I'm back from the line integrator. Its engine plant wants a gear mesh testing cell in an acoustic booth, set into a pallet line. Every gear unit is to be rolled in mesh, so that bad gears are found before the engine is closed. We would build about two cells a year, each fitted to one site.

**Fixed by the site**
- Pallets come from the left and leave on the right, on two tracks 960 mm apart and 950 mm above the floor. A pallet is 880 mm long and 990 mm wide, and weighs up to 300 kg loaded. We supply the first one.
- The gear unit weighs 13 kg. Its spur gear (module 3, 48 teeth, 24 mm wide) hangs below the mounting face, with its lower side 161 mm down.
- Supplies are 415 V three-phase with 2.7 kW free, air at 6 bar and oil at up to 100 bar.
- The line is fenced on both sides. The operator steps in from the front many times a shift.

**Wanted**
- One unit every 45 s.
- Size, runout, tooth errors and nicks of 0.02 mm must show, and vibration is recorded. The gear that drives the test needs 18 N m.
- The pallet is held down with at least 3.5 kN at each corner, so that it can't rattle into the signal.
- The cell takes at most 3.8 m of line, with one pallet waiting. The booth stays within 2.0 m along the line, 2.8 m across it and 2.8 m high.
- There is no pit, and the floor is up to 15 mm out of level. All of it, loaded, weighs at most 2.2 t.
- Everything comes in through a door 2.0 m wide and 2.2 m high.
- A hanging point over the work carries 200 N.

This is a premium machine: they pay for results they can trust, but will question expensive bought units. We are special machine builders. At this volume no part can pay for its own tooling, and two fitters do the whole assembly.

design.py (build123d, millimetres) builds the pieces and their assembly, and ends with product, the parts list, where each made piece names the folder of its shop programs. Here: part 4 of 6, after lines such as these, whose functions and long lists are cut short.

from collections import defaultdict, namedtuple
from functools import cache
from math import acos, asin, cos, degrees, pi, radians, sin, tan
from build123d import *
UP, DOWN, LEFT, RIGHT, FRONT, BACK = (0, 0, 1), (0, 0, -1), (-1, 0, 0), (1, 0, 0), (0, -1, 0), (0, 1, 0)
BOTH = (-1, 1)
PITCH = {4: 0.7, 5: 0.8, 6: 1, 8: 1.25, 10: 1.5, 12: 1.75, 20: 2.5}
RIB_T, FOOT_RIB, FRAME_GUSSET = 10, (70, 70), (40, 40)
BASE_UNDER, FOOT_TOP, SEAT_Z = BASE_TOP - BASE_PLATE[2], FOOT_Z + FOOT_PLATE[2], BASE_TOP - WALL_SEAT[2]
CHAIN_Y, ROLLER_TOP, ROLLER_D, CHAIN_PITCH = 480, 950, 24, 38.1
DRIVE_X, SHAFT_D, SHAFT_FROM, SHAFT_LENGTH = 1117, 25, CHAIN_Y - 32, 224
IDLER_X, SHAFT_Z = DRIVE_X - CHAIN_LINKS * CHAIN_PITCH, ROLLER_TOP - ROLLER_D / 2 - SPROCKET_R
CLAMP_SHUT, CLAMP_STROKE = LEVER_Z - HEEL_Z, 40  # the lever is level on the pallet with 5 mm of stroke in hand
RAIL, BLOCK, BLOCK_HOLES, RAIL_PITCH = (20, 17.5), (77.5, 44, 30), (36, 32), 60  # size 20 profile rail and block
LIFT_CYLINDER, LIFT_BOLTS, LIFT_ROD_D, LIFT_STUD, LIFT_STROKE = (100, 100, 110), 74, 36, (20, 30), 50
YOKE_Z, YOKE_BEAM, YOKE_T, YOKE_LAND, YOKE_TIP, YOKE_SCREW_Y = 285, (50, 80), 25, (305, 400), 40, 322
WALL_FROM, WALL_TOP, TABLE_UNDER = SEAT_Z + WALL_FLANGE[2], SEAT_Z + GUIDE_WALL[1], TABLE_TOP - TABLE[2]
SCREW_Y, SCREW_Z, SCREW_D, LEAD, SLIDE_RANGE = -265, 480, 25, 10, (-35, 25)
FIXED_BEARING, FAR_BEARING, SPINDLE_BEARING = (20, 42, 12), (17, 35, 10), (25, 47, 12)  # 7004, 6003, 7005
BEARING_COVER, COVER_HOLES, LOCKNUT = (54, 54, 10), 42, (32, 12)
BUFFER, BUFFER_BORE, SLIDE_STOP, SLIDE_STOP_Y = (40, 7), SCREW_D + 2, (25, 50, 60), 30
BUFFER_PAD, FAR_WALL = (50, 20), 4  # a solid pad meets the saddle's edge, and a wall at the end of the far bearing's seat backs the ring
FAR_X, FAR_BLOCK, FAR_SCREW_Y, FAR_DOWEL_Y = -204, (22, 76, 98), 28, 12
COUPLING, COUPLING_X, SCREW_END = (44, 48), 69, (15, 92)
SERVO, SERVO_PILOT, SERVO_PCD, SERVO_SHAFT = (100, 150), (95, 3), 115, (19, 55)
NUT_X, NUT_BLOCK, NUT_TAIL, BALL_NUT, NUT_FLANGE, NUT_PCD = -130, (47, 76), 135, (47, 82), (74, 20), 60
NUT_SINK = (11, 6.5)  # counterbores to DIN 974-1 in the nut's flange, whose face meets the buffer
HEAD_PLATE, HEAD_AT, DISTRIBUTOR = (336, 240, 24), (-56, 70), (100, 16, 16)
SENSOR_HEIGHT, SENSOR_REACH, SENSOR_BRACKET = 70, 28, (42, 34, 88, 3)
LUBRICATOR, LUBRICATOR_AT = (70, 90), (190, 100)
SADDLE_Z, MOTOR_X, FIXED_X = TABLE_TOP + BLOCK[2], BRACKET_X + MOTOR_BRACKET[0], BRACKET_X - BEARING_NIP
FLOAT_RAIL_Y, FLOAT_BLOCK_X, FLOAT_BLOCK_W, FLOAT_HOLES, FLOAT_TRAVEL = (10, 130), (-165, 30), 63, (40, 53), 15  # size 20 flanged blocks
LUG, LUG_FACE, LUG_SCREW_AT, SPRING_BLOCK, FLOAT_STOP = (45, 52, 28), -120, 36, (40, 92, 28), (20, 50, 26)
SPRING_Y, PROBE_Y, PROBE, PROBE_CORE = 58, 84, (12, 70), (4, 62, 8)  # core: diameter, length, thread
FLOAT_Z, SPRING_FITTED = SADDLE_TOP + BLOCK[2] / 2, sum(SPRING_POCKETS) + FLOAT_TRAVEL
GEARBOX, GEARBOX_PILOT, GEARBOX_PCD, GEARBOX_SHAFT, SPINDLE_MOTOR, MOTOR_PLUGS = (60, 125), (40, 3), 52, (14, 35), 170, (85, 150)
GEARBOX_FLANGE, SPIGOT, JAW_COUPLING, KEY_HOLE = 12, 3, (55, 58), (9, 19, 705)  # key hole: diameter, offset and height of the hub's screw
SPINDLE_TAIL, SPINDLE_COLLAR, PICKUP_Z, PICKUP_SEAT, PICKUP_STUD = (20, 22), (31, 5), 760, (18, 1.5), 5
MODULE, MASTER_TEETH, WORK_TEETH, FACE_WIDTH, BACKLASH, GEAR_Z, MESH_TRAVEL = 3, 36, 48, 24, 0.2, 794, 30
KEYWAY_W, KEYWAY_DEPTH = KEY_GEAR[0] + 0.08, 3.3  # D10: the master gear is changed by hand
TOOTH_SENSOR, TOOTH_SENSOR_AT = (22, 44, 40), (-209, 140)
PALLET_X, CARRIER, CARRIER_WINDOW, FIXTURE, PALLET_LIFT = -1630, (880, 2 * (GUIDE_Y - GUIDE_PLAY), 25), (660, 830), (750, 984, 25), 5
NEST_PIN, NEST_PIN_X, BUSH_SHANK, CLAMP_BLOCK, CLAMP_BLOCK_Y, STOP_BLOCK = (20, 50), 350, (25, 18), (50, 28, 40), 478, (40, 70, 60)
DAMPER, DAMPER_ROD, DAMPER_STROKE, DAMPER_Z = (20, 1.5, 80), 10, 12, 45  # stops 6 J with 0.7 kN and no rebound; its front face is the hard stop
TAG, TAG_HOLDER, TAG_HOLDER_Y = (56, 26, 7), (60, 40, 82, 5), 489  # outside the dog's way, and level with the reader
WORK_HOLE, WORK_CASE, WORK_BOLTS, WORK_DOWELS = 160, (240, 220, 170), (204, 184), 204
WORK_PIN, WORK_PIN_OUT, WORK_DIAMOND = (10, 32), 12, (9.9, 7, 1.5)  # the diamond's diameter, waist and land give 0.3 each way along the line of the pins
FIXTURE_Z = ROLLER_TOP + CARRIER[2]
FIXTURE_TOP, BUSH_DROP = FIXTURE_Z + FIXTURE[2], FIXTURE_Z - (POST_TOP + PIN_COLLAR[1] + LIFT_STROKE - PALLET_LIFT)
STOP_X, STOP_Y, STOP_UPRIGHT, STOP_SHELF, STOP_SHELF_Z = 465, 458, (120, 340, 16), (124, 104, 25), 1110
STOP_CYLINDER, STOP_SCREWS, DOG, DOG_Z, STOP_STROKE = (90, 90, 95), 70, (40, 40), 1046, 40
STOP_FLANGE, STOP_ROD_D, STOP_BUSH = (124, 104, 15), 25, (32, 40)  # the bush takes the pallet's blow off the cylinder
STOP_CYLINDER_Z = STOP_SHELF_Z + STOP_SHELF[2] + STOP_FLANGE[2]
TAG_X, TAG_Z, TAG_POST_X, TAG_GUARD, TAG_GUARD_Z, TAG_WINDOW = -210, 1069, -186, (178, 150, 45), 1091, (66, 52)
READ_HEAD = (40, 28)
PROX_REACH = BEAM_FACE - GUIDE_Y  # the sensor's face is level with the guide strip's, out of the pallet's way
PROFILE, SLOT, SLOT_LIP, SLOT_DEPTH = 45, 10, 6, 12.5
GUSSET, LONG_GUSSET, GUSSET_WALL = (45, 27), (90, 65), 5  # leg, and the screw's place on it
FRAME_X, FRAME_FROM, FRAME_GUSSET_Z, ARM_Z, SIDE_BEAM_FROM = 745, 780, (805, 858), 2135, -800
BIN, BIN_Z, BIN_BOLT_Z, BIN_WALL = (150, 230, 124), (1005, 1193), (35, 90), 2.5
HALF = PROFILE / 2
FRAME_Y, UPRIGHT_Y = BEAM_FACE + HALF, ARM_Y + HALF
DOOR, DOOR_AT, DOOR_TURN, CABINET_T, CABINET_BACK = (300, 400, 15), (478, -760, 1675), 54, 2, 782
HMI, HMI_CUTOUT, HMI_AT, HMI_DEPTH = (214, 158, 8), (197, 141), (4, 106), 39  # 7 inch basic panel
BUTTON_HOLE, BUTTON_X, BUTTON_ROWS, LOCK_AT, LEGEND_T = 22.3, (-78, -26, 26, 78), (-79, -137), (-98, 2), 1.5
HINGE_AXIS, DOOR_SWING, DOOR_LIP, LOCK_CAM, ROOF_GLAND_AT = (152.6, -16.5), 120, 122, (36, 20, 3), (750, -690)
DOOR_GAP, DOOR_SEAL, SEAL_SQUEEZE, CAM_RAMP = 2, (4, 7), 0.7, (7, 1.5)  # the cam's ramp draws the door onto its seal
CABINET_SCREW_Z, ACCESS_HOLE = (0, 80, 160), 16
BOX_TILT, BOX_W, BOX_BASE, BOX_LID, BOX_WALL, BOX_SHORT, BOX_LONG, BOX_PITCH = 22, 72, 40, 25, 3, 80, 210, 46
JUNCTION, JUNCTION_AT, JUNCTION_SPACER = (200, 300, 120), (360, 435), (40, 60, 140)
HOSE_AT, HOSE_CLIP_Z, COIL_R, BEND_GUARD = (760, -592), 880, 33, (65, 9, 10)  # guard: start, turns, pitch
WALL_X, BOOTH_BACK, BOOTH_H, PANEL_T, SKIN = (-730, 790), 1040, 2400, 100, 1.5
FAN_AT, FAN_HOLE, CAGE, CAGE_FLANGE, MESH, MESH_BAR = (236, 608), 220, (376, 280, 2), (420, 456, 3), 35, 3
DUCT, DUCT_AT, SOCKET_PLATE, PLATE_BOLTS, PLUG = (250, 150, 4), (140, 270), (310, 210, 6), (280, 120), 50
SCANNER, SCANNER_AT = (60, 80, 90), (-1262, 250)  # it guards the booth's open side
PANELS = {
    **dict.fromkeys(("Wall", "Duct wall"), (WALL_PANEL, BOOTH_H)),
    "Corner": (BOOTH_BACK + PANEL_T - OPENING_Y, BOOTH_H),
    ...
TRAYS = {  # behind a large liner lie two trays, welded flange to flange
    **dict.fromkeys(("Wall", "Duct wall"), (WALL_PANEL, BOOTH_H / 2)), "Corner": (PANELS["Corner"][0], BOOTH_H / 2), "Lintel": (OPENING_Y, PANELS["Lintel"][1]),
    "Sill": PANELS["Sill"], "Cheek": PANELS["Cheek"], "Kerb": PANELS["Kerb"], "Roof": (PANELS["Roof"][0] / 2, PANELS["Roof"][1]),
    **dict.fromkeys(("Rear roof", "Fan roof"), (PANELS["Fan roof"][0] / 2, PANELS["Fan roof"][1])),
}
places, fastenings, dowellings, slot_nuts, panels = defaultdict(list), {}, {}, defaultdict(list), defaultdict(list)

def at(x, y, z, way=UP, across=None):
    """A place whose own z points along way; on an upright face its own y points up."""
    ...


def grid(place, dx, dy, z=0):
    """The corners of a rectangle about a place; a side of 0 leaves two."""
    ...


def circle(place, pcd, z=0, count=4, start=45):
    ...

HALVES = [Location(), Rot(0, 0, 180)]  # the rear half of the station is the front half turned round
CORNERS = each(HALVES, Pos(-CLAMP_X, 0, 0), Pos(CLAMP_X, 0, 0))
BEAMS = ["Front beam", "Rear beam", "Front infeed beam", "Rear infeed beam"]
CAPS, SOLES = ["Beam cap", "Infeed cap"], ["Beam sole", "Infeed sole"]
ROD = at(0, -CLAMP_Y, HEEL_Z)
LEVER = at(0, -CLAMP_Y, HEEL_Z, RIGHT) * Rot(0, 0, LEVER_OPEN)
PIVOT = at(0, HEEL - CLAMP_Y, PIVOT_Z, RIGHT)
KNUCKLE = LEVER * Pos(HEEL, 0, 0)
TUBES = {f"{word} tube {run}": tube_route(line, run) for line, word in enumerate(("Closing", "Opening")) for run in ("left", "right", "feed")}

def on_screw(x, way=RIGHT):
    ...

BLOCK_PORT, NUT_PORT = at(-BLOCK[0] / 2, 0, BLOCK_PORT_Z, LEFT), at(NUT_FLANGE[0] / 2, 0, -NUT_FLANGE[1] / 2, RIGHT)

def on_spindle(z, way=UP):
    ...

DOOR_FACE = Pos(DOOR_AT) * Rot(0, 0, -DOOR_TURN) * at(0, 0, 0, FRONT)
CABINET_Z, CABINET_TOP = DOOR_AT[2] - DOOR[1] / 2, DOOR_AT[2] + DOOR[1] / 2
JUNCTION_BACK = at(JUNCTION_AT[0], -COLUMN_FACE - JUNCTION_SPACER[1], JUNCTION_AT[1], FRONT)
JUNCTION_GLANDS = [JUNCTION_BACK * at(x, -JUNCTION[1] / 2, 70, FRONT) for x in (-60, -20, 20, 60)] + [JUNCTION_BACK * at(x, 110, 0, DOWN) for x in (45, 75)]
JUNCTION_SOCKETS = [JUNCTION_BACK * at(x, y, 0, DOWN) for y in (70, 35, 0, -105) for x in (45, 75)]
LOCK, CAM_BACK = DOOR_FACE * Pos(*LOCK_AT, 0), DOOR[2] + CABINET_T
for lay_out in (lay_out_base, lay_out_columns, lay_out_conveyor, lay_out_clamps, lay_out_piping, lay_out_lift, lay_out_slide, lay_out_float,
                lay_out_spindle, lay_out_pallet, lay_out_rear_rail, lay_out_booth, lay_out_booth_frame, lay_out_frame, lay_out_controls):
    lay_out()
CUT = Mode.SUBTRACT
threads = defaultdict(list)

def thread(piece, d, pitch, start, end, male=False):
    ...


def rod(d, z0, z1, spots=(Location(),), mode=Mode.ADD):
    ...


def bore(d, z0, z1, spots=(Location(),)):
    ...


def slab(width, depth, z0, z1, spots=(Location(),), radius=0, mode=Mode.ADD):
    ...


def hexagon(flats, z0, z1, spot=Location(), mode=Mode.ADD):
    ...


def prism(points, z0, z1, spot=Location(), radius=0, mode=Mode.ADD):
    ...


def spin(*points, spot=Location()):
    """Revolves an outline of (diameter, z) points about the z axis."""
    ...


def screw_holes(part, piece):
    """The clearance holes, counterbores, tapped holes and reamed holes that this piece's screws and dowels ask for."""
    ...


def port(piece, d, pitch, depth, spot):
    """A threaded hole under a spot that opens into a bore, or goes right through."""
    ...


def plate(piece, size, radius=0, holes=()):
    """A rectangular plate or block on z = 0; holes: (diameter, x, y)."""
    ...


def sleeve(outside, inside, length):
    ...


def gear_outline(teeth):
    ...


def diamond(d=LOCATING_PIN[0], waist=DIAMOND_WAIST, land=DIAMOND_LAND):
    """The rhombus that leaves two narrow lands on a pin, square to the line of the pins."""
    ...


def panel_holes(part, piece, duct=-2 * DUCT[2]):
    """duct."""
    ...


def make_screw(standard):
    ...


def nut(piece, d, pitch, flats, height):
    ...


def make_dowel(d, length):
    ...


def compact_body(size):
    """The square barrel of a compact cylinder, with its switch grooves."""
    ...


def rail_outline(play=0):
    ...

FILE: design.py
def make_rail_block(piece):
    length, width, height = BLOCK
    with BuildPart() as part:
        slab(length - 26, width, 4.6, height)
        slab(length, width - 1, 4.6, height - 0.5)
        if piece == "Float block":
            slab(length - 26, FLOAT_BLOCK_W, height - 10, height)
        if piece == "Slide block":
            port(piece, 6, PITCH[6], 7, BLOCK_PORT)
        prism(rail_outline(0.05), -length, length, at(0, 0, 0, RIGHT), mode=CUT)
        screw_holes(part, piece)
    return part.part


LIFT_PORTS = ((-20, 20), (20, 80))


def make_lift_cylinder():
    with BuildPart() as part:
        slab(*LIFT_CYLINDER[:2], 0, LIFT_CYLINDER[2], radius=6)
        for x, z in LIFT_PORTS:
            hexagon(19, 0, 22, at(x, LIFT_CYLINDER[1] / 2, z, BACK))
        bore(LIFT_ROD_D + 0.1, 10, LIFT_CYLINDER[2])
        screw_holes(part, "Lift cylinder")
    return part.part


def make_lift_rod():
    (d, length), end = LIFT_STUD, BASE_UNDER - LIFT_CYLINDER[2] + 10 - YOKE_Z
    with BuildPart() as part:
        spin((0, end), (LIFT_ROD_D, end), (LIFT_ROD_D, 0), (d, 0), (d, length - 1), (d - 2, length), (0, length))
        slab(10, LIFT_ROD_D, -14, -2, grid(Location(), 40, 0), mode=CUT)  # spanner flats
    thread("Lift rod", d, PITCH[d], (0, 0, 0), (0, 0, length), male=True)
    return part.part


def make_earth_lug():
    with BuildPart() as part:
        rod(13, 0, 2)
        slab(14, 7, 0, 2, [Pos(7, 0)])
        slab(12, 7, 0, 7, [Pos(16, 0)], radius=1)
        screw_holes(part, "Earth lug")
    return part.part


def make_ball_screw():
    """The helical track is drawn as rings at the lead"""
    far, seat, nut_end = FAR_X + FAR_BEARING[2] / 2, FIXED_X + 2 * FIXED_BEARING[2], COUPLING_X - 1
    track = [p for z in range(-185, 15, LEAD) for p in ((SCREW_D, z), (SCREW_D - 4, z + 2), (SCREW_D - 4, z + 3), (SCREW_D, z + 5))]
    with BuildPart() as part:
        spin((0, far - 12), (FAR_BEARING[0], far - 12), (FAR_BEARING[0], far), (22, far), (22, far + 8), (SCREW_D, far + 10), *track,
             (SCREW_D, FIXED_X), (FIXED_BEARING[0], FIXED_X), (FIXED_BEARING[0], nut_end), (SCREW_END[0], nut_end), SCREW_END, (0, SCREW_END[1]))
    thread("Ball screw", FIXED_BEARING[0], 1, (0, 0, seat - 1), (0, 0, nut_end), male=True)
    return part.part


def make_ball_nut():
    with BuildPart() as part:
        rod(NUT_FLANGE[0], -NUT_FLANGE[1], 0)
        rod(BALL_NUT[0], 0, BALL_NUT[1])
        bore(SCREW_D + 0.2, -NUT_FLANGE[1], BALL_NUT[1])
        bore(NUT_SINK[0], 0, NUT_SINK[1], circle(Location(), NUT_PCD, -NUT_FLANGE[1]))
        port("Ball nut", 6, PITCH[6], 8, NUT_PORT)
        screw_holes(part, "Ball nut")
    return part.part


def make_locknut():
    d, (outside, length) = FIXED_BEARING[0], LOCKNUT
    with BuildPart() as part:
        spin((d, 0), (26.5, 0), (26.5, 2), (outside, 2), (outside, length), (d, length))
        slab(4, 5, 2, length, circle(Location(), outside), mode=CUT)
    thread("Locknut", d, 1, (0, 0, 0), (0, 0, length))
    return part.part


def make_buffer():
    return sleeve(BUFFER[0], BUFFER_BORE, BUFFER[1])


def make_buffer_pad():
    with BuildPart() as part:
        slab(*BUFFER_PAD, 0, BUFFER[1])
    return part.part


def coupling(size, bores, depths):
    """Two clamp hubs and what flexes between them."""
    d, length = size
    waists = [p for z in (length / 2 - 9, length / 2 + 5) for p in ((d, z), (d - 10, z), (d - 10, z + 4), (d, z + 4))]
    with BuildPart() as part:
        spin((0, 0), (d, 0), *waists, (d, length), (0, length))
        bore(bores[0], 0, depths[0])
        bore(bores[1], length - depths[1], length)
    return part.part


def make_coupling():
    return coupling(COUPLING, (SCREW_END[0], SERVO_SHAFT[0]), (COUPLING[1] / 2 + 2, COUPLING[1] / 2 - 2))


def make_spindle_coupling():
    return coupling(JAW_COUPLING, (GEARBOX_SHAFT[0], SPINDLE_TAIL[0]), (SPINDLE_TAIL[1] + 1,) * 2)


def make_slide_servo():
    side, length = SERVO
    with BuildPart() as part:
        slab(side, side, 0, length, radius=6)
        slab(24, 24, 10, length, grid(Location(), side - 12, side - 12), mode=CUT)
        rod(SERVO_PILOT[0], -SERVO_PILOT[1], 0)
        slab(30, 22, 50, 85, [Pos(0, side / 2 + 6)], radius=4)
        slab(22, 16, length - 32, length - 8, [Pos(0, side / 2 + 4)], radius=4)
        bore(SERVO_SHAFT[0] + 0.2, -SERVO_PILOT[1], length - 30)
        screw_holes(part, "Slide servo")
    return part.part


def make_slide_servo_shaft():
    with BuildPart() as part:
        rod(SERVO_SHAFT[0], -SERVO_SHAFT[1], SERVO[1] - 31)
    return part.part


def make_slide_sensor():
    tip = -SENSOR_REACH - SENSOR_BRACKET[3]
    with BuildPart() as part:
        spin((0, tip), (12, tip), (12, 22), (14, 22), (14, 40), (9, 46), (0, 46))
        hexagon(17, 0, 4)
    thread("Slide sensor", 12, 1, (0, 0, tip), (0, 0, 0), male=True)
    return part.part


def make_sensor_nut():
    return nut("Sensor nut", 12, 1, 17, 4)


def make_lubricator():
    d, length = LUBRICATOR
    with BuildPart() as part:
        slab(d + 40, 40, 0, 8, radius=5)
        slab(40, 40, 8, 45)
        spin((0, -length / 2), (d - 8, -length / 2), (d, 4 - length / 2), (d, length / 2 - 6), (d - 12, length / 2), (28, length / 2), (24, length / 2 + 16), (0, length / 2 + 16), spot=at(0, 0, 70, FRONT))
        screw_holes(part, "Lubricator")
    return part.part


OIL_OUTLETS = (-32, -20, -8, 10, 28)


def make_oil_distributor():
    with BuildPart() as part:
        slab(*DISTRIBUTOR[:2], 0, DISTRIBUTOR[2])
        for x in OIL_OUTLETS:
            hexagon(8, 0, 12, at(x, -DISTRIBUTOR[1] / 2, DISTRIBUTOR[2] / 2, FRONT))
        screw_holes(part, "Oil distributor")
    return part.part


def make_oil_fitting(piece, length):
    with BuildPart() as part:
        spin((2, -5), (6, -5), (6, length), (2, length))
        hexagon(8, 0, length - 4)
        bore(2, 0, length)
    thread(piece, 6, PITCH[6], (0, 0, 0), (0, 0, -5), male=True)
    return part.part


def make_probe():
    (d, length), through = PROBE, SPRING_BLOCK[0]
    with BuildPart() as part:
        rod(d, 0, length)
        hexagon(17, through, through + 6)
        bore(PROBE_CORE[0] + 0.4, 0, length - 4)
    thread("Probe", d, 1, (0, 0, through), (0, 0, 0), male=True)
    return part.part


def make_probe_core():
    d, length, stud = PROBE_CORE
    with BuildPart() as part:
        rod(d, -stud, length)
    thread("Probe core", d, PITCH[d], (0, 0, 0), (0, 0, -stud), male=True)
    return part.part


def make_tooth_sensor():
    width, length, height = TOOTH_SENSOR
    with BuildPart() as part:
        slab(width, length + 26, 0, 5, radius=3)
        slab(width, length, 5, height, radius=3)
        slab(width - 8, length - 14, height - 1, height, radius=2, mode=CUT)  # its window
        screw_holes(part, "Tooth sensor")
    return part.part


SPINDLE_MOTOR_AT = at(0, GEARBOX[0] / 2, GEARBOX[0] / 2 - GEARBOX[1], BACK)
SPINDLE_PLUGS = [SPINDLE_MOTOR_AT * at(0, GEARBOX[0] / 2, along, BACK) for along in MOTOR_PLUGS]  # power, encoder


def make_spindle_gearmotor():
    side, length = GEARBOX
    with BuildPart() as part:
        slab(side, side, -18, 0, radius=3)
        rod(side - 2, side - length, -18)
        slab(side, side, -length, side - length, radius=3)
        slab(side, side, 0, SPINDLE_MOTOR, [SPINDLE_MOTOR_AT], radius=8)
        rod(22, 0, 30, SPINDLE_PLUGS)
        rod(GEARBOX_PILOT[0], 0, GEARBOX_PILOT[1])
        bore(GEARBOX_SHAFT[0] + 0.2, -30, GEARBOX_PILOT[1])
        bore(40.2, -30, -21.9)
        screw_holes(part, "Spindle gearmotor")
    return part.part


def make_spindle_gearmotor_output():
    with BuildPart() as part:
        rod(GEARBOX_SHAFT[0], -22, GEARBOX_SHAFT[1])
        rod(40, -29.9, -22)  # the planet carrier, which the gearbox's own bearings hold
    return part.part


def make_master_gear():
    d = SPINDLE_BEARING[0]
    with BuildPart() as part:
        extrude(gear_outline(MASTER_TEETH), FACE_WIDTH, dir=UP)
        bore(d + 0.02, 0, FACE_WIDTH)
        slab(d / 2 + KEYWAY_DEPTH, KEYWAY_W, 0, FACE_WIDTH, [Pos((d / 2 + KEYWAY_DEPTH) / 2, 0)], mode=CUT)
    return part.part


def make_accelerometer():
    with BuildPart() as part:
        rod(6, -PICKUP_STUD, 0)
        hexagon(14, 0, 6)
        spin((0, 6), (13, 6), (13, 20), (6, 22), (6, 28), (0, 28))
    thread("Accelerometer", 6, PITCH[6], (0, 0, 0), (0, 0, -PICKUP_STUD), male=True)
    return part.part


def make_damper():
    d, pitch, length = DAMPER
    block = CARRIER[0] / 2 - STOP_BLOCK[0] / 2 - (STOP_X - DOG[0] / 2)
    with BuildPart() as part:
        rod(d, -length, 0)
        hexagon(24, block, block + 8)
        bore(DAMPER_ROD + 0.1, -length / 2, 0)
        bore(DAMPER_ROD + 4.1, -length / 2 - 6 - DAMPER_STROKE, -length / 2)
    thread("Damper", d, pitch, (0, 0, block), (0, 0, -length), male=True)
    return part.part


def make_damper_rod():
    piston = -DAMPER[2] / 2
    with BuildPart() as part:
        rod(DAMPER_ROD, piston, DAMPER_STROKE)
        rod(DAMPER_ROD + 4, piston - 6, piston)
    return part.part


def make_data_tag():
    with BuildPart() as part:
        slab(*TAG[:2], 0, TAG[2], radius=5)
        screw_holes(part, "Data tag")
    return part.part


WORK_GEAR_Z = GEAR_Z + LIFT_STROKE - PALLET_LIFT - FIXTURE_TOP


def make_workpiece_diamond_pin():
    (d, length), head = WORK_PIN, WORK_DIAMOND[0]
    shank, tight = length - WORK_PIN_OUT, d + 0.04
    with BuildPart() as part:
        spin((0, 0), (d - 2, 0), (tight, 1), (tight, shank), (head, shank), (head, length - 2), (head - 2, length), (0, length))
        with BuildSketch(Plane.XY.offset(shank)) as relief:
            Circle(d)
            Polygon(*diamond(*WORK_DIAMOND), align=None, mode=CUT)
        extrude(relief.sketch, WORK_PIN_OUT, mode=CUT)
    return part.part


def make_workpiece_case():
    with BuildPart() as part:
        slab(*WORK_CASE[:2], 0, 14, radius=18)
        spin((0, WORK_GEAR_Z + FACE_WIDTH + 14), (64, WORK_GEAR_Z + FACE_WIDTH + 14), (84, 0), (84, 14), (170, 14), (150, 100), (90, 130), (80, WORK_CASE[2]), (0, WORK_CASE[2]))
        bore(35.2, WORK_GEAR_Z, WORK_CASE[2])
        screw_holes(part, "Workpiece case")
    return part.part


def make_workpiece_gear():
    with BuildPart() as part:
        extrude(Pos(0, 0, WORK_GEAR_Z) * gear_outline(WORK_TEETH), FACE_WIDTH, dir=UP)
        rod(35, WORK_GEAR_Z, WORK_CASE[2] + 20)
        rod(56, WORK_CASE[2], WORK_CASE[2] + 12)
    return part.part


STOP_PORTS = ((-17, 22), (17, 78))


def make_stop_cylinder():
    with BuildPart() as part:
        compact_body(STOP_CYLINDER)
        bore(STOP_ROD_D + 0.1, 0, STOP_CYLINDER[2] - 10)
        for x, z in STOP_PORTS:
            hexagon(13, -4, 16, at(x, STOP_CYLINDER[1] / 2, z, BACK))
        screw_holes(part, "Stop cylinder")
    return part.part


def make_stop_rod():
    with BuildPart() as part:
        rod(STOP_ROD_D, 0, STOP_CYLINDER_Z + STOP_CYLINDER[2] - 10 - DOG_Z - DOG[1])
        screw_holes(part, "Stop rod")
    return part.part


def make_stop_bush():
    with BuildPart() as part:
        add(sleeve(STOP_BUSH[0] + 0.04, STOP_ROD_D + 0.06, STOP_BUSH[1]))
        bore(4, 0, STOP_BUSH[0], [at(0, 0, STOP_SHELF[2] / 2, RIGHT)])
    return part.part


def make_tag_reader():
    with BuildPart() as part:
        slab(*READ_HEAD, -RIB_T - SKIN, 0, radius=3)  # flush with the guard, and 12 mm from its steel
        slab(TAG_WINDOW[0] - 2, TAG_WINDOW[1] - 2, -RIB_T + 2, 30, radius=4)
        slab(TAG_WINDOW[0] + 34, 20, 0, 4, radius=4)
        screw_holes(part, "Tag reader")
    return part.part


def make_pallet_sensor():
    with BuildPart() as part:
        rod(18, -PROX_REACH, 45)
        hexagon(24, RIB_T, RIB_T + 4)
    thread("Pallet sensor", 18, 1, (0, 0, -PROX_REACH), (0, 0, RIB_T), male=True)
    return part.part


def make_gusset(size):
    leg, hole = size
    with BuildPart() as part:
        prism([(0, 0), (leg, 0), (leg, GUSSET_WALL), (GUSSET_WALL, leg), (0, leg)], -HALF + 1, HALF - 1, at(0, 0, 0, FRONT))
        slab(leg, PROFILE - 8, GUSSET_WALL, leg, [Pos(leg / 2 + GUSSET_WALL, 0)], mode=CUT)
        with BuildSketch(Plane(Pos(hole - 2, 0)), Plane(at(0, 0, hole - 2, RIGHT, UP))):
            SlotOverall(16, 8.4)
        extrude(amount=GUSSET_WALL, mode=CUT)
    return part.part


def make_slot_nut():
    side = [(4.8, -1), (4.8, -SLOT_LIP), (9.5, -SLOT_LIP), (9.5, -8.4), (6, -12)]
    with BuildPart() as part:
        prism([*[(-x, y) for x, y in side], *side[::-1]], -10, 10, at(0, 0, 0, RIGHT))
        bore(8, -12, 0)
    thread("Slot nut", 8, PITCH[8], (0, 0, -1), (0, 0, -12))
    return part.part


def make_profile_cap():
    """Its three barbs stand 0.25 proud when new, and are drawn as the bore has squeezed them"""
    with BuildPart() as part:
        slab(PROFILE, PROFILE, 0, 4, radius=3)
        barbs = [corner for z in (-10, -7, -4) for corner in ((SLOT - 0.6, z), (SLOT + 0.06, z + 2), (SLOT + 0.06, z + 2.5), (SLOT - 0.6, z + 2.5))]
        spin((0, -10), *barbs, (SLOT - 0.6, 0), (0, 0))
    return part.part


def make_fan_grommet():
    side = MESH - MESH_BAR + 0.6
    with BuildPart() as part:
        slab(side, side, -CAGE[2] - 3, 0, radius=1)
        slab(side + 4, side + 4, 0, 3, radius=3)
        bore(6, -CAGE[2] - 3, 3)
    return part.part


def make_access_plug():
    d = ACCESS_HOLE + 0.6
    with BuildPart() as part:
        spin((0, -CABINET_T - 3), (d - 2, -CABINET_T - 3), (d, -CABINET_T), (d, 0), (d + 4, 0), (d + 3, 1.5), (0, 1.5))
    return part.part


def make_door_seal():
    """An edge profile on three of the door's flanges."""
    (width, deep), (across, high, back) = DOOR_SEAL, DOOR
    tip = -back - SEAL_SQUEEZE
    with BuildPart() as part:
        for t, z0, mode in ((width, tip, Mode.ADD), (SKIN, DOOR_GAP - back, CUT)):
            with BuildSketch(Plane.XY.offset(z0)) as ring:
                Rectangle(across - SKIN + t, high - SKIN + t)
                Rectangle(across - SKIN - t, high - SKIN - t, mode=CUT)
            extrude(ring.sketch, tip + deep - z0, mode=mode)
        slab(40, 2 * high, tip, 0, [Pos(across / 2, 0)], mode=CUT)
    return part.part


def make_code_reader():
    with BuildPart() as part:
        slab(44, 60, 0, 29, radius=4)
        rod(14, 0, 30, [at(22, 10, 14, RIGHT)])
        slab(28, 26, 27, 29, radius=3, mode=CUT)
        screw_holes(part, "Code reader")
    return part.part


def make_eye_bolt():
    with BuildPart() as part:
        spin((0, -17), (12, -17), (12, 0), (30, 0), (30, 4), (16, 9), (0, 9))
        with Locations(at(0, 0, 27, RIGHT)):
            Torus(21, 5.5)
    thread("Eye bolt", 12, PITCH[12], (0, 0, 0), (0, 0, -17), male=True)
    return part.part


def make_bin():
    width, length, height = BIN
    back, w, side = 17, BIN_WALL, at(0, 0, 0, RIGHT)
    front = back - length
    with BuildPart() as part:
        prism([(front + 35, 0), (back, 0), (back, height), (front + 12, height), (front, height - 14), (front, 30)], -width - 4, -4, side)
        slab(width + 4, length - 12, height - 6, height, [Pos(-width / 2 - 6, back - length / 2 + 6)])
        rod(22, -5, 0, [at(0, 0, z, RIGHT) for z in BIN_BOLT_Z])
        prism([(front + 36, w), (back - w, w), (back - w, height), (front + w, height), (front + w, 31)], w - width - 4, -4 - w, side, mode=CUT)
        slab(width - 30, 40, 52, height + 10, [Pos(-width / 2 - 4, front)], mode=CUT)
        screw_holes(part, "Bin")
    return part.part


def make_sealant_tin():
    with BuildPart() as part:
        spin((0, 0), (84, 0), (84, 112), (88, 112), (88, 120), (80, 120), (78, 117), (0, 117))
    return part.part


def make_hand_tool():
    with BuildPart() as part:
        spin((0, -45), (40, -45), (40, 45), (0, 45), spot=at(0, -40, 20, RIGHT))
        spin((0, -40), (20, -40), (20, 40), (40, 62), (40, 70), (0, 70), spot=at(0, 0, 20, BACK))
    return part.part


def make_hose_clip():
    ring = at(HOSE_AT[0] - FRAME_X, 0, -FRAME_Y - HALF - HOSE_AT[1], BACK)
    with BuildPart() as part:
        slab(44, 50, 0, 5, [Pos(0, -10)], radius=4)
        slab(12, 12, 5, 26, [Pos(HOSE_AT[0] - FRAME_X, 0)])
        rod(30, -6, 6, [ring])
        bore(22, -6, 6, [ring])
        screw_holes(part, "Hose clip")
    return part.part


def make_hose_coupling():
    start, turns, pitch = BEND_GUARD
    spiral = [p for z in range(-start - turns * pitch, -start, pitch) for p in ((10, z), (14, z + 1), (14, z + 3), (10, z + 4))]  # drawn as rings
    with BuildPart() as part:
        spin((0, spiral[0][1]), *spiral, (10, -start), (14, -start), (22, -30), (22, 6), (27, 6), (27, 30), (18, 34), (18, 58), (10, 60), (10, 80), (0, 80))
        hexagon(19, 38, 52)
    return part.part


def operator_barrel(piece, depth=16):
    rod(22, -depth, 0)
    thread(piece, 22, 1.5, (0, 0, 0), (0, 0, -depth), male=True)


def make_button_collar():
    with BuildPart() as part:
        spin((0, 0), (29.5, 0), (29.5, 9), (27, 12), (0, 12))
        operator_barrel("Button collar")
        slab(18, 10, -40, -16)
        bore(16, 5, 12)
    thread("Button collar", 16, 1, (0, 0, 12), (0, 0, 5))
    return part.part


def make_cap(piece, d=24, stem=0, high=4):
    """A lens, button or mushroom head that screws into the collar."""
    with BuildPart() as part:
        neck = [(20, 12), (20, 12 + stem)] if stem else []
        spin((0, 7), (16, 7), (16, 12), *neck, (d, 12 + stem), (d, 10.5 + stem + high), (d - 5, 12 + stem + high), (0, 12 + stem + high))
        if piece == "Selector knob":
            slab(7, d + 2, 12 + high, 30, [Rot(0, 0, -35)], radius=3)
    thread(piece, 16, 1, (0, 0, 12), (0, 0, 7), male=True)
    return part.part


def make_blanking_plug():
    with BuildPart() as part:
        spin((0, 0), (29, 0), (28, 2.5), (0, 2.5))
        operator_barrel("Blanking plug")
    return part.part


def make_ring_nut(piece):
    return nut(piece, 22, 1.5, 27, 6)


def make_legend_plate():
    with BuildPart() as part:
        slab(30, 45, 0, LEGEND_T, [Pos(0, 7.5)], radius=3)
        bore(BUTTON_HOLE, 0, LEGEND_T)
    return part.part


def make_emergency_stop_disc():
    return sleeve(60, BUTTON_HOLE, LEGEND_T)


HMI_GLASS, HMI_DISPLAY = (182, 143, 6), (154, 88, 7)  # width, height, how far above the bezel's middle


def make_touch_panel():
    with BuildPart() as part:
        slab(*HMI[:2], 0, HMI[2], radius=3)
        slab(HMI_CUTOUT[0] - 1, HMI_CUTOUT[1] - 1, -HMI_DEPTH, 0)
        slab(*HMI_GLASS[:2], HMI[2] - 2, HMI[2], [Pos(0, HMI_GLASS[2])], mode=CUT)
        for s in BOTH:
            prism([(0, -SKIN), (1.2, -SKIN), (0, -9)], -20, 20, Rot(0, 0, 90 - 90 * s) * at((HMI_CUTOUT[0] - 1) / 2, 0, 0, FRONT))
    return part.part


def make_touch_panel_glass():
    with BuildPart() as part:
        slab(*HMI_GLASS[:2], HMI[2] - 2, HMI[2], [Pos(0, HMI_GLASS[2])])
        slab(*HMI_DISPLAY[:2], HMI[2] - 1, HMI[2], [Pos(0, HMI_DISPLAY[2])], mode=CUT)
        slab(13, 12, HMI[2], HMI[2] + 0.6, [Pos(19.5 * (k - 3.5), -56) for k in range(8)], radius=2)
    return part.part


def make_touch_panel_display():
    with BuildPart() as part:
        slab(*HMI_DISPLAY[:2], HMI[2] - 1, HMI[2], [Pos(0, HMI_DISPLAY[2])])
    return part.part


def make_cam_lock():
    with BuildPart() as part:
        slab(32, 34, 0, 6, radius=2)
        operator_barrel("Cam lock")
        bore(17, 1, 6)
        bore(12.2, -16, 1)
    return part.part


def make_lock_insert():
    with BuildPart() as part:
        spin((0, -CAM_BACK), (12, -CAM_BACK), (12, 1.1), (16, 1.1), (16, 2), (0, 2))
        slab(4, 13, 2, 6)
        slab(8, 8, 0.2 - CAM_BACK - LOCK_CAM[2], -CAM_BACK)
        screw_holes(part, "Lock insert")
    return part.part


def make_lock_cam():
    reach, width, t = LOCK_CAM
    with BuildPart() as part:
        slab(reach + width / 2, width, -CAM_BACK - t, -CAM_BACK, [Pos((width / 2 - reach) / 2, 0)], radius=5)
        slab(8.05, 8.05, -CAM_BACK - t, -CAM_BACK, mode=CUT)
        for s in BOTH:
            ramp = [(s * (width / 2 - CAM_RAMP[0]), -CAM_BACK), (s * width / 2, -CAM_BACK), (s * width / 2, -CAM_BACK - CAM_RAMP[1])]
            prism(ramp, -reach, -width / 2, at(0, 0, 0, RIGHT), mode=CUT)
    return part.part


def hinge_leaf(outline, first):
    """One leaf, with every second of the five knuckles."""
    upright_ = at(0, 0, 0, FRONT)
    prism(outline, -150, 150, upright_)
    for k in range(5):
        spot = upright_ * Pos(*HINGE_AXIS, 60 * k - 150)
        if k % 2 == first:
            rod(5, 0.2, 59.8, [spot])
        else:
            bore(5.4, -0.2, 60.2, [spot])


def make_door_hinge():
    (x, z), turn = HINGE_AXIS, radians(DOOR_TURN)
    along, inward = Vector(cos(turn), -sin(turn)), Vector(-sin(turn), -cos(turn))
    edge = Vector(DOOR[0] / 2 - 1, -DOOR[2] - 3) + inward * CABINET_T / 2
    wall = [edge + along * a + inward * b for a, b in ((-0.3, 0), (37, 0), (37, 4), (-0.3, 4))]
    with BuildPart() as part:
        hinge_leaf([(x, z + 0.3), (x, z - 0.7), (x - 3.3, z - 0.7), *[(p.X, p.Y) for p in wall], (x - 5, z + 0.3)], 0)
        screw_holes(part, "Door hinge")
    return part.part


def make_door_hinge_leaf():
    inner, edge = DOOR[0] / 2 - SKIN, -DOOR[2]
    with BuildPart() as part:
        hinge_leaf([(inner - 1.5, -4), (inner, -4), (inner, edge), (HINGE_AXIS[0], edge), (HINGE_AXIS[0], edge - 1), (inner - 1.5, edge - 1)], 1)
    return part.part


def make_remote_io_station():
    with BuildPart() as part:
        slab(130, 110, 0, 12)
        slab(13, 100, 12, 65, [Pos(15 * (k - 3.5), 0) for k in range(8)])
        screw_holes(part, "Remote IO station")
    return part.part


TOWER_D, TOWER_POLE, TOWER_BASE, TOWER_LENS = 58, 180, 275, 40


def make_signal_tower():
    with BuildPart() as part:
        spin((0, 0), (32, 0), (30, 8), (17, 10), (17, TOWER_POLE), (24, TOWER_POLE + 2), (28, TOWER_POLE + 14), (TOWER_D, TOWER_POLE + 24), (TOWER_D, TOWER_BASE), (0, TOWER_BASE))
        operator_barrel("Signal tower")
    return part.part


def make_tower_lens(tier):
    with BuildPart() as part:
        rod(TOWER_D, TOWER_BASE + tier * TOWER_LENS, TOWER_BASE + (tier + 1) * TOWER_LENS)
    return part.part


def make_service_port():
    with BuildPart() as part:
        spin((0, 0), (32, 0), (32, 5), (26, 10), (0, 10))
        operator_barrel("Service port")
    return part.part


def make_amplifier():
    with BuildPart() as part:
        slab(92, 120, 0, 55, radius=4)
        slab(16, 60, 15, 40, [Pos(52, 0)])
        screw_holes(part, "Amplifier")
    return part.part


def make_conduit_gland():
    with BuildPart() as part:
        spin((28, -14), (40, -14), (40, 0), (44, 0), (44, 14), (48, 16), (48, 38), (42, 42), (35, 42), (35, 8), (28, 8))
        hexagon(46, 0, 7)
        bore(28, -14, 42)
    thread("Conduit gland", 40, 1.5, (0, 0, 0), (0, 0, -14), male=True)
    return part.part


def make_conduit_nut():
    return nut("Conduit nut", 40, 1.5, 46, 6)


def make_gland_nut():
    return nut("Gland nut", 16, 1.5, 20, 5)


def make_cable_gland():
    with BuildPart() as part:
        spin((0, -8), (16, -8), (16, 0), (15.2, 0), (15.2, 5.5), (21.2, 5.5), (21.2, 19), (15.2, 25), (0, 25))
        hexagon(19, 0, 3.5)
        bore(9.5, -8, 25)
    return part.part


def gland_holes(piece, glands, wall):
    for spot in (places[piece][0].inverse() * p for p in glands):
        port(piece, 16, 1.5, wall, spot)


def make_button_box(piece, length, glands):
    with BuildPart() as part:
        slab(length, BOX_W, 0, BOX_BASE, radius=6)
        slab(length - 2 * BOX_WALL, BOX_W - 2 * BOX_WALL, BOX_WALL, BOX_BASE, radius=3, mode=CUT)
        gland_holes(piece, glands, BOX_WALL)
        screw_holes(part, piece)
    return part.part


def make_button_box_lid(length, holes):
    top, corners = BOX_BASE + BOX_LID, grid(Location(), length - 14, BOX_W - 14)
    with BuildPart() as part:
        slab(length, BOX_W, BOX_BASE, top, radius=6)
        fillet(part.edges().group_by(Axis.Z)[-1], 2.5)
        slab(length - 2 * BOX_WALL, BOX_W - 2 * BOX_WALL, BOX_BASE, top - BOX_WALL, radius=3, mode=CUT)
        rod(13, BOX_BASE + 1, top - BOX_WALL, corners)
        slab(18, 18, top - 7, top, grid(Location(), length - 8, BOX_W - 8), radius=6, mode=CUT)
        slab(12, 12, top - 10, top - 7, grid(Location(), length - 16, BOX_W - 16))
        rod(7, top - 7, top - 4, corners)  # captive screws
        bore(BUTTON_HOLE, top - BOX_WALL, top, [Pos((k - (holes - 1) / 2) * BOX_PITCH, 0) for k in range(holes)])
    return part.part

def make_junction_box():
    width, height, depth = JUNCTION
    with BuildPart() as part:
        slab(width, height, 0, depth - 15, radius=4)
        slab(width - 4, height - 4, 2, depth - 15, radius=2, mode=CUT)
        slab(28, 28, depth - 30, depth - 15, grid(Location(), width - 30, height - 30))
        rod(15, 0, 12, [JUNCTION_BACK.inverse() * spot for spot in JUNCTION_SOCKETS])  # M12 sockets, wired to the terminals
        gland_holes("Junction box", JUNCTION_GLANDS, 2)
        screw_holes(part, "Junction box")
    return part.part


def make_junction_box_lid():
    width, height, depth = JUNCTION
    with BuildPart() as part:
        slab(width, height, depth - 15, depth, radius=4)
        fillet(part.edges().group_by(Axis.Z)[-1], 3)
        slab(width - 3, height - 3, depth - 15, depth - 2, radius=2.5, mode=CUT)
        rod(16, depth - 15, depth - 2, grid(Location(), width - 40, height - 40))
        screw_holes(part, "Junction box lid")
    return part.part


def make_terminal_strip():
    with BuildPart() as part:
        slab(160, 35, 0, 12)
        slab(120, 50, 12, 50)
        slab(1, 50, 40, 50, [Pos(10 * k, 0) for k in range(-5, 6)], mode=CUT)
        screw_holes(part, "Terminal strip")
    return part.part


def make_wool(kind):
    width, height = TRAYS[kind]
    with BuildPart() as part:
        slab(width - 6, height - 6, SKIN, PANEL_T - 11)
        panel_holes(part, f"{kind} wool", duct=2)
    return part.part


def make_liner(kind):
    """Perforated sheet; its holes of 3 mm at 5 mm pitch are left out"""
    with BuildPart() as part:
        slab(*PANELS[kind], PANEL_T - SKIN, PANEL_T)
        panel_holes(part, f"{kind} liner")
    return part.part


def make_extractor_fan():
    with BuildPart() as part:
        slab(FAN_HOLE + 30, FAN_HOLE + 30, 0, 3, radius=10)
        rod(FAN_HOLE - 2, -PANEL_T, 60)
        bore(FAN_HOLE - 6, -PANEL_T, 60)
        slab(FAN_HOLE - 4, 10, 50, 60)
        slab(10, FAN_HOLE - 4, 50, 60)
        spin((0, 0), (50, 0), (50, 50), (110, 60), (110, 190), (90, 205), (0, 205))
        for k in range(5):
            slab(75, 55, -1, 1, [Rot(0, 0, 72 * k) * Pos(58, 0, 22) * Rot(30, 0, 0)], radius=12)
        screw_holes(part, "Extractor fan")
    return part.part


def make_feed_through(piece, d):
    """A socket or union that screws into a plate, with the plug or hose nut of the machine's line on it; the line from outside meets its tail."""
    with BuildPart() as part:
        operator_barrel(piece, 30)
        hexagon(27, 0, 8)
        spin((0, 8), (d - 4, 8), (d - 4, 14), (d, 14), (d, PLUG - 14), (16, PLUG - 10), (16, PLUG), (0, PLUG))
    return part.part


def make_safety_scanner():
    width, height, depth = SCANNER
    with BuildPart() as part:
        slab(width, height + 32, 0, 2, radius=4)
        slab(width, height / 2, 2, depth, [Pos(0, -height / 4)], radius=5)
        spin((0, 0), (width - 14, 0), (width - 2, height / 2 - 6), (width - 2, height / 2), (0, height / 2), spot=at(0, 0, depth - width / 2, BACK))
        screw_holes(part, "Safety scanner")
    return part.part


def make_patch(piece, size):
    """Perforated like the liners, and drawn plain"""
    return plate(piece, (*size, SKIN), 2)


# ======== The product ========

S235, C45, CRMO, CASE_STEEL, DC01 = "mild steel S235", "steel C45", "alloy steel 42CrMo4", "case-hardening steel 16MnCr5", "steel DC01"
AL6063, BRASS, SPRING_STEEL, STEEL = "aluminium 6063-T6", "brass C360", "spring steel", C45
CREAM, LIGHT_GREY, LINER_GREY, ORANGE = "#b9b7a6 paint", "#d4d5d3 paint", "#bfc0bf paint", "#f08c00 paint"
ZINC, BLACKENED, BRIGHT, ALUMINIUM, BLACK_PLASTIC = "zinc steel", "blackened steel", "steel", "aluminium", "black plastic"


def made(material, finish, *names):
    return {name: {"folder": name.lower().replace(" ", "_"), "material": material, "finish": finish} for name in names}


def bought(name, sold_as, finish=None, grams=None, material=None, **more):
    entry = {"bought": sold_as, "finish": finish, "grams": grams, "material": material, "threads": threads.get(name), **more}
    return {name: {word: value for word, value in entry.items() if value}}


def copies(name, piece):
    return [spot * piece for spot in places[name]]


SAME_PART = [  # screws and dowels of one size that are one line of the parts list, under the first of their names
    ("Bracket dowel", "Pad dowel", "Wall dowel", "Nut block dowel"), ("Block dowel", "Stand dowel"),
    ("Beam screw", "Tension block screw", "Stop upright screw"), ("Guide strip screw", "Splice screw", "End plate screw", "Rail stop screw"),
    ("Guide plate screw", "Sensor post screw"), ("Lift rail screw", "Shoe screw"), ("Table screw", "Yoke screw"),
    ("Slide rail screw", "Float rail screw", "Saddle screw"), ("Motor bracket screw", "Far block screw"), ("Nut block screw", "Slide stop screw"),
    ("Housing screw", "Float stop screw"), ("Head plate screw", "Stand screw"), ("Clamp pad screw", "Tag holder screw"), ("Data tag screw", "Tooth sensor screw"),
    ("Gusset screw", "Shade screw", "Hanger screw", "Hose clip screw"), ("Station screw", "Amplifier screw", "Terminal strip screw"),
    ("Trim screw", "Scanner screw", "Booth screw"), ("Cage screw", "Fan screw"),
]


def uses(name):
    return next((line for line in SAME_PART if name in line), (name,))


def all_places(part):
    return [spot for name in uses(part) for spot in places[name]]


def screws(part):
    screw = make_screw(fastenings[part].standard)
    return [spot * screw for spot in all_places(part)]


def dowels(part):
    pin = make_dowel(*dowellings[part][:2])
    return [spot * pin for spot in all_places(part)]


def numbered(name):
    line = uses(name)
    before = sum(len(places[other]) for other in line[:line.index(name)])
    return [f"{line[0]}-{before + k + 1}" for k in range(len(places[name]))]


def every(*names):
    """All copies of these pieces; a copy's own name stands for itself."""
    return [copy for name in names for copy in (numbered(name) if name in places else [name])]


def share(k, count, *names):
    """Of each piece's copies, the k-th of count equal shares."""
    return [copy for name in names for n, copy in enumerate(every(name)) if n * count // len(places[name]) == k]


def spot_of(copy):
    name, number = copy.rsplit("-", 1)
    return all_places(name)[int(number) - 1]


def xyz(point):
    return [round(v, 3) + 0 for v in (point.position if isinstance(point, Location) else point)]


def heading(spot, way):
    return xyz((spot * Pos(way)).position - spot.position)


# ---- Bodies and joints

OIL_BAR = 100
CLAMPS = ("front left", "front right", "rear right", "rear left")
CHAINS = ("front", "rear")
DRIVE_PARTS = ("Drive shaft", "Gearmotor key", "Gearmotor output", "Gearmotor set screw", "Sprocket", "Sprocket key", "Sprocket set screw")
OPERATORS = ("Legend plate", "Emergency stop disc", "Button collar", "Blanking plug", "Green lamp", "Red lamp", "Selector knob", "Red button", "Yellow button",
             "Green button", "Orange button", "Black mushroom", "Emergency stop button")
DOOR_OPERATORS = [copy for copy in every(*OPERATORS) if spot_of(copy).position.Z > CABINET_Z]
bodies = {
    "frame": ["Base plate-1"],
    "table": every("Lift rod", "Yoke beam", "Yoke side", "Lift table", "Yoke screw", "Slide stop", "Slide stop screw",
                   "Lift block", "Guide shoe", "Shoe rib", "Shoe screw", "Table screw", "Post flange", "Post", "Post screw", "Post dowel", "Pin dowel",
                   "Post flange screw", "Rest pad", "Locating pin", "Diamond pin", "Slide rail", "Slide rail screw", "Motor bracket", "Motor bracket screw",
                   "Far bearing block", "Far block screw", "Bracket dowel", "Block dowel", "Fixed bearing outer ring", "Far bearing outer ring",
                   "Bearing cover", "Bearing cover screw", "Buffer", "Buffer pad", "Slide servo", "Servo screw", "Sensor bracket", "Sensor bracket screw", "Slide sensor",
                   "Sensor nut", "Lubricator", "Lubricator screw"),
    "screw": every("Ball screw", "Fixed bearing inner ring", "Far bearing inner ring", "Locknut", "Coupling", "Slide servo shaft"),
    "carriage": every("Slide block", "Saddle", "Saddle screw", "Oil fitting", "Ball nut", "Nut block", "Ball nut screw", "Nut block screw", "Nut block dowel",
                      "Float rail", "Float rail screw", "Spring block", "Float stop", "Limit flag", "Float stop screw", "Float spring", "Probe"),
    "head": every("Float block", "Float lug", "Probe core", "Head plate", "Head plate screw", "Oil distributor", "Distributor screw", "Tooth sensor",
                  "Tooth sensor screw", "Spindle stand", "Stand screw", "Stand dowel", "Gearbox flange", "Spindle gearmotor", "Gearbox screw", "Spindle housing",
                  "Housing screw", "Spindle bearing outer ring", "Outer spacer", "Spindle cap", "Spindle cap screw", "Accelerometer"),
    "spindle": every("Spindle", "Spindle gearmotor output", "Spindle coupling", "Spindle bearing inner ring", "Inner spacer", "Gear spacer", "Master gear",
                     "Gear key", "Gear washer", "Gear screw"),
    "dog": every("Stop rod", "Stop dog", "Stop dog screw"),
    **{f"{side} drive": share(k, 2, *DRIVE_PARTS) for k, side in enumerate(CHAINS)},
    **{f"{side} idler": share(k, 2, "Idler sprocket") for k, side in enumerate(CHAINS)},
    "door": [*every("Cabinet door", "Door seal", "Door hinge leaf", "Touch panel", "Touch panel glass", "Touch panel display", "Cam lock", "Door nut"), *DOOR_OPERATORS],
    "lock": every("Lock insert", "Lock cam", "Lock cam screw"),
    "pallet": every("Pallet carrier", "Pallet pin", "Stop block", "Stop block screw", "Damper"),
    "damper rod": every("Damper rod"),
    "fixture": every("Fixture plate", "Pallet bush", "Clamp block", "Clamp block screw", "Tag holder", "Tag holder screw", "Data tag", "Data tag screw",
                     "Workpiece case", "Workpiece screw", "Workpiece dowel", "Workpiece diamond pin"),
    "workpiece": every("Workpiece gear"),
}


def joint(name, kind, on, moves, spot, axis=UP, span=None, **more):
    return {"name": name, "type": kind, "on": on, "moves": moves, "at": xyz(spot), "axis": list(axis), **({"range": list(span)} if span else {}), **more}


def drive(name, fixed, moving, rated, peak, speed, brake=False):
    return {"joint": name, "by": [fixed, moving], "rated": rated, "peak": peak, "speed": speed, "brake": brake}


joints = [
    *[joint(f"{side} chain", "hinge", "frame", f"{side} drive", (DRIVE_X, s * CHAIN_Y, SHAFT_Z), BACK) for s, side in zip(BOTH, CHAINS)],
    *[joint(f"{side} idler", "hinge", "frame", f"{side} idler", (IDLER_X, s * CHAIN_Y, SHAFT_Z), BACK) for s, side in zip(BOTH, CHAINS)],
    # The pallet comes from the line on the left, and leaves on the right when the dog rises; its range here ends at the dog
    joint("pallet", "slide", "frame", "pallet", (PALLET_X, 0, ROLLER_TOP), RIGHT, (0, -PALLET_X), lifts_off=True, after={"stop": STOP_STROKE}),
    joint("damper", "slide", "pallet", "damper rod", places["Damper"][0], LEFT, (0, DAMPER_STROKE)),
    joint("fixture", "slide", "pallet", "fixture", (PALLET_X, 0, FIXTURE_Z), UP, (0, PALLET_LIFT), lifts_off=True, holds_by="load"),
    joint("workpiece", "hinge", "fixture", "workpiece", places["Workpiece gear"][0]),
    joint("stop", "slide", "frame", "dog", (STOP_X, STOP_Y, DOG_Z), DOWN, (0, STOP_STROKE)),
    joint("lift", "slide", "frame", "table", (0, 0, TABLE_UNDER), UP, (0, LIFT_STROKE)),
    joint("slide", "slide", "table", "carriage", on_screw(NUT_X), RIGHT, SLIDE_RANGE),
    joint("ball screw", "hinge", "table", "screw", on_screw(0), RIGHT),
    joint("float", "slide", "carriage", "head", (LUG_FACE, SPRING_Y, FLOAT_Z), RIGHT, (0, FLOAT_TRAVEL)),
    joint("spindle", "hinge", "head", "spindle", on_spindle(GEAR_Z)),
    joint("door", "hinge", "frame", "door", DOOR_FACE * Pos(HINGE_AXIS[0], 0, HINGE_AXIS[1]), UP, (0, DOOR_SWING), after={"lock": 90}, holds_by="hand"),
    joint("lock", "hinge", "door", "lock", LOCK, heading(LOCK, UP), (0, 90), holds_by=["Cam lock-1", "Lock insert-1"]),
]
drives = [
    *[drive(f"{side} chain", f"Gearmotor-{k + 1}", f"Gearmotor output-{k + 1}", 48, 96, 210) for k, side in enumerate(CHAINS)],  # 1.7 N m x 40 x 0.7
    drive("stop", "Stop cylinder-1", "Stop rod-1", 2700, 3000, 200),  # bore 80 at 6 bar
    drive("lift", "Lift cylinder-1", "Lift rod-1", 28000, 31000, 40, True),  # bore 63 at 100 bar
    drive("slide", "Slide servo-1", "Slide servo shaft-1", 2700, 8000, 250),  # 4.8 N m on a lead of 10
    drive("spindle", "Spindle gearmotor-1", "Spindle gearmotor output-1", 18, 45, 900),  # 1.27 N m x 16 x 0.9
]
couples = [
    *[{"follows": f"{side} idler", "drive": f"{side} chain", "ratio": 1, "between": [f"Idler sprocket-{k + 1}", f"Sprocket-{k + 1}"], "belt": f"Roller chain-{k + 1}"}
      for k, side in enumerate(CHAINS)],
    {"follows": "ball screw", "drive": "slide", "ratio": -360 / LEAD, "between": ["Ball screw-1", "Ball nut-1"], "unit": True},
]
stops = [{"joint": "pallet", "at": -PALLET_X, "between": ["Damper-1", "Stop dog-1"]},
         {"joint": "float", "at": 0, "between": ["Float lug-1", "Float stop-1"]}, {"joint": "float", "at": FLOAT_TRAVEL, "between": ["Float lug-1", "Spring block-1"]}]
followers = [{"joint": "damper", "between": ["Damper rod-1", "Stop dog-1"], "toward": -1}]
springs = [{"copy": "Float spring-1", "from": ["carriage", xyz(places["Float spring"][0])], "to": ["head", xyz(places["Float spring"][0] * Pos(0, 0, SPRING_FITTED))]}]
loops = []
for k, (side, corner) in enumerate(zip(CLAMPS, CORNERS)):
    across = heading(corner, RIGHT)
    bodies[f"{side} rod"] = share(k, 4, "Clamp rod")
    bodies[f"{side} lever"] = share(k, 4, "Clamp lever", "Clamp pad", "Clamp pad screw", "Heel pin", "Heel clip")
    bodies[f"{side} links"] = share(k, 4, "Clamp link", "Link pin", "Link clip")
    joints += [joint(f"{side} clamp", "slide", "frame", f"{side} rod", corner * ROD, UP, (0, CLAMP_STROKE)),
               joint(f"{side} heel", "hinge", f"{side} rod", f"{side} lever", corner * LEVER, across),
               joint(f"{side} pivot", "hinge", "frame", f"{side} links", corner * PIVOT, across)]
    loops.append({"between": [f"{side} lever", f"{side} links"], "at": xyz(corner * KNUCKLE), "axis": across})
    drives.append(drive(f"{side} clamp", f"Clamp cylinder-{k + 1}", f"Clamp rod-{k + 1}", 11000, 12500, 35, True))  # bore 40 at 100 bar

# ---- Joins


def join(kind, first, *others):
    """Each copy of the first is joined to its own share of each of the others."""
    def pairs(a, b):
        count = max(len(a), len(b))
        return [[a[k * len(a) // count], b[k * len(b) // count], kind] for k in range(count)]

    def listed(names):
        return every(names) if isinstance(names, str) else every(*names)

    return [pair for other in others for pair in pairs(listed(first), listed(other))]


def join_nearest(kind, first, other):
    """Each copy of the first is joined to the copy of the other that stands next to it."""
    return [[copy, min(every(other), key=lambda near: (spot_of(near).position - spot_of(copy).position).length), kind] for copy in every(first)]


COLUMNS = ["Column-1", "Box column-1", "Column-2", "Column-3"]
joins = [
    *join("weld", "Base plate", "Leg", "Cross tube", "Long tube"),
    *join("weld", "Leg", "Cross tube", ["Long tube-2", "Long tube-1", "Long tube-1", "Long tube-2"], "Foot rib", "Frame gusset"),
    *join("weld", ["Leg", "Stand leg"], "Foot plate"), *join("weld", "Foot rib", share(0, 2, "Foot plate")), *join("weld", "Frame gusset", "Cross tube"),
    *join("weld", [*COLUMNS, "Stand leg"], "Column head"), *join("weld", COLUMNS, "Column foot", "Column rib", "Column pad"),
    *join("weld", "Column rib", "Column foot"), *join("weld", "Stand tie", "Stand leg"),
    *join("weld", "Bracket rib", "Bracket back", "Bracket shelf", "Bracket web", "Bracket gusset"), *join("weld", "Bracket gusset", "Bracket shelf"),
    *join("weld", BEAMS, CAPS, SOLES), *join("weld", "Guide shoe", "Shoe rib"),
    *join("weld", "Guide wall", "Wall flange", "Wall rib", "Wall middle rib"), *join("weld", "Wall flange", "Wall rib", "Wall middle rib"),
    *join("weld", "Guard hood", "Guard side"), *join("weld", "Tag reader post", "Tag reader guard"),
    *join("weld", "Cabinet shell", "Cabinet floor", "Cabinet roof"), *join("weld", "Cabinet door", "Door hinge leaf"),
    *join("weld", "Yoke beam", "Yoke side"), *join("weld", "Sprocket cover", "Sprocket cover floor", "Sprocket cover lid"),
    *join("weld", "Cage side", "Cage flange", "Cage bottom"),
    *[pair for built in panels.values() for liner, trays, wools in built for pair in join("glue", trays, wools) + join("weld", trays, liner)],
    *[[*trays, "weld"] for built in panels.values() for _, trays, _ in built if len(trays) == 2],
    *join_nearest("weld", "Cheek tray", "Lintel tray"), *join_nearest("weld", "Kerb tray", "Sill tray"),
    *join("weld", "Duct sleeve", "Duct wall tray", "Duct wall liner"), *join("weld", "Roof bar", "Fan roof tray", "Fan roof liner"),
    *join("glue", "Door seal", "Cabinet door"), *join("glue", "Foam block", "Kerb tray"), *join("glue", ["Buffer", "Buffer pad"], ["Far bearing block", "Slide stop"]),
    # each tube is held by a cutting ring that its union nut swages into it
    *[pair for name in TUBES for pair in join("crimp", name, share(0, 1, "Tee")[name.startswith("Opening") * 2:][:2])],
    *[pair for word in ("Closing", "Opening") for pair in join("crimp", f"{word} tube left", every(f"{word} elbow")[::2])
      + join("crimp", f"{word} tube right", every(f"{word} elbow")[1::2]) + join("crimp", f"{word} tube feed", ["Valve block", "Manifold"])],
    *join("press", "Post", ["Rest pad", "Locating pin", "Diamond pin"]), *join("press", "Lift table", "Bracket dowel", "Block dowel"),
    *join("press", "Pallet carrier", "Pallet pin"), *join("press", "Fixture plate", "Pallet bush"),
    *join("press", "Ball screw", "Far bearing inner ring"), *join("press", "Spindle", "Spindle bearing inner ring"),
    *join("press", "Top stub", "Profile cap"), *join("press", "Cage side-2", "Fan grommet"), *join("press", "Cabinet shell", "Access plug"),
    *join("press", "Column pad", "Pad dowel"), *join("press", "Base plate", "Wall dowel"), *join("press", "Post", "Post dowel"), *join("press", "Post-4", "Pin dowel"),
    *join("press", "Saddle", "Nut block dowel"), *join("press", "Head plate", "Stand dowel"), *join("press", "Fixture plate", "Workpiece dowel", "Workpiece diamond pin"),
    *join("press", "Stop shelf", "Stop bush"), *join("clamp", "Spindle coupling", "Spindle", "Spindle gearmotor output"),
    *join("clamp", "Coupling", "Ball screw", "Slide servo shaft"), *join("clamp", "Hose clip", "Hose coupling"),
    *join("glue", "Touch panel glass", "Touch panel", "Touch panel display"),  # bonded by the panel's maker
    *join("snap", "Heel clip", "Heel pin"), *join("snap", "Link clip", "Link pin"),
    *join("snap", "Touch panel", "Cabinet door"),  # its own screw clamps hold it
    *join("rests", "Bin", ["Hand tool", "Sealant tin"]),
]

# ---- Order of assembly


def put(names, way=UP, travel=60, **more):
    return [{"put": every(*([names] if isinstance(names, str) else names)), "from": list(way), "travel": travel, **more}]


def fit(*names, way=UP, travel=None, singly=False, then=()):
    """Pieces that go in along their own axis: one step for each piece and direction; then: the moves that bring them there."""
    steps = defaultdict(list)
    for name in names:
        piece = name if name in places else name.rsplit("-", 1)[0]
        for copy in every(name):
            steps[copy if singly else piece, tuple(heading(spot_of(copy), way)), travel or (fastenings[piece].length + 5 if piece in fastenings else 60)].append(copy)
    if then:
        return [{"put": copies_, "path": [[far * v for v in toward], *map(list, then)]} for (_, toward, far), copies_ in steps.items()]
    return [step for (_, toward, far), copies_ in steps.items() for step in put(copies_, toward, far)]


def group(name, steps, way=UP, travel=300, **more):
    """Built aside, then brought in as one."""
    return [{"group": name, "steps": steps}, {"put": [f"@{name}"], "from": list(way), "travel": travel, **more}]


def base_steps():
    def feet(names):
        return put([copy for copy in names if "foot" in copy], DOWN, 210) + put([copy for copy in names if "nut" in copy])

    steps = group("base", put("Base plate") + put("Leg", DOWN, 120) + put("Cross tube", DOWN, 120) + put("Long tube", DOWN, 120) + put("Frame gusset", DOWN, 70)
                  + put("Foot rib", DOWN, 80) + put(share(0, 2, "Foot plate"), DOWN) + put(["Lift cylinder", "Lift rod"], DOWN, 90) + fit("Lift cylinder screw")
                  + feet(share(0, 2, "Levelling foot", "Levelling nut")))
    for k, (column, corner) in enumerate(zip(COLUMNS, CORNERS)):
        out = heading(corner, FRONT)
        steps += group(f"column {k + 1}", put(f"Column foot-{k + 1}") + put(column) + put(f"Column head-{k + 1}") + put([f"Column rib-{k + 1}", f"Column pad-{k + 1}"], out), out, 200)
    steps += fit("Column screw", singly=True) + fit("Earth lug-1", "Earth screw-1")
    steps += group("yoke", put("Yoke beam") + put("Yoke side-1", LEFT) + put("Yoke side-2", RIGHT), UP, 500)
    for k, half in enumerate(HALVES):
        out, inward = heading(half, FRONT), heading(half, BACK)
        wall = put(share(k, 2, "Wall flange")) + put(share(k, 2, "Guide wall")) + put(share(k, 2, "Wall rib", "Wall middle rib"), out)
        wall += put(share(k, 2, "Lift rail"), inward) + fit(*share(k, 2, "Lift rail screw"))
        wall += put(share(k, 2, "Lift block")[::2], UP, 230) + put(share(k, 2, "Lift block")[1::2], UP, 150)
        for n in (2 * k, 2 * k + 1):
            wall += group(f"guide shoe {n + 1}", put(share(n, 4, "Guide shoe")) + put(share(n, 4, "Shoe rib"), inward), inward, 60)
        steps += group(f"guide wall {k + 1}", wall + fit(*share(k, 2, "Shoe screw")), UP, 500)
        stand = put(share(k + 2, 4, "Foot plate")) + put(share(k, 2, "Stand leg")) + put(share(k, 2, "Stand tie"), RIGHT, 80) + put(share(k + 2, 4, "Column head"))
        steps += group(f"stand {k + 1}", stand + feet(share(k + 2, 4, "Levelling foot", "Levelling nut")))
    return steps + fit("Wall screw", "Wall jack screw", "Wall jack nut", "Wall dowel")
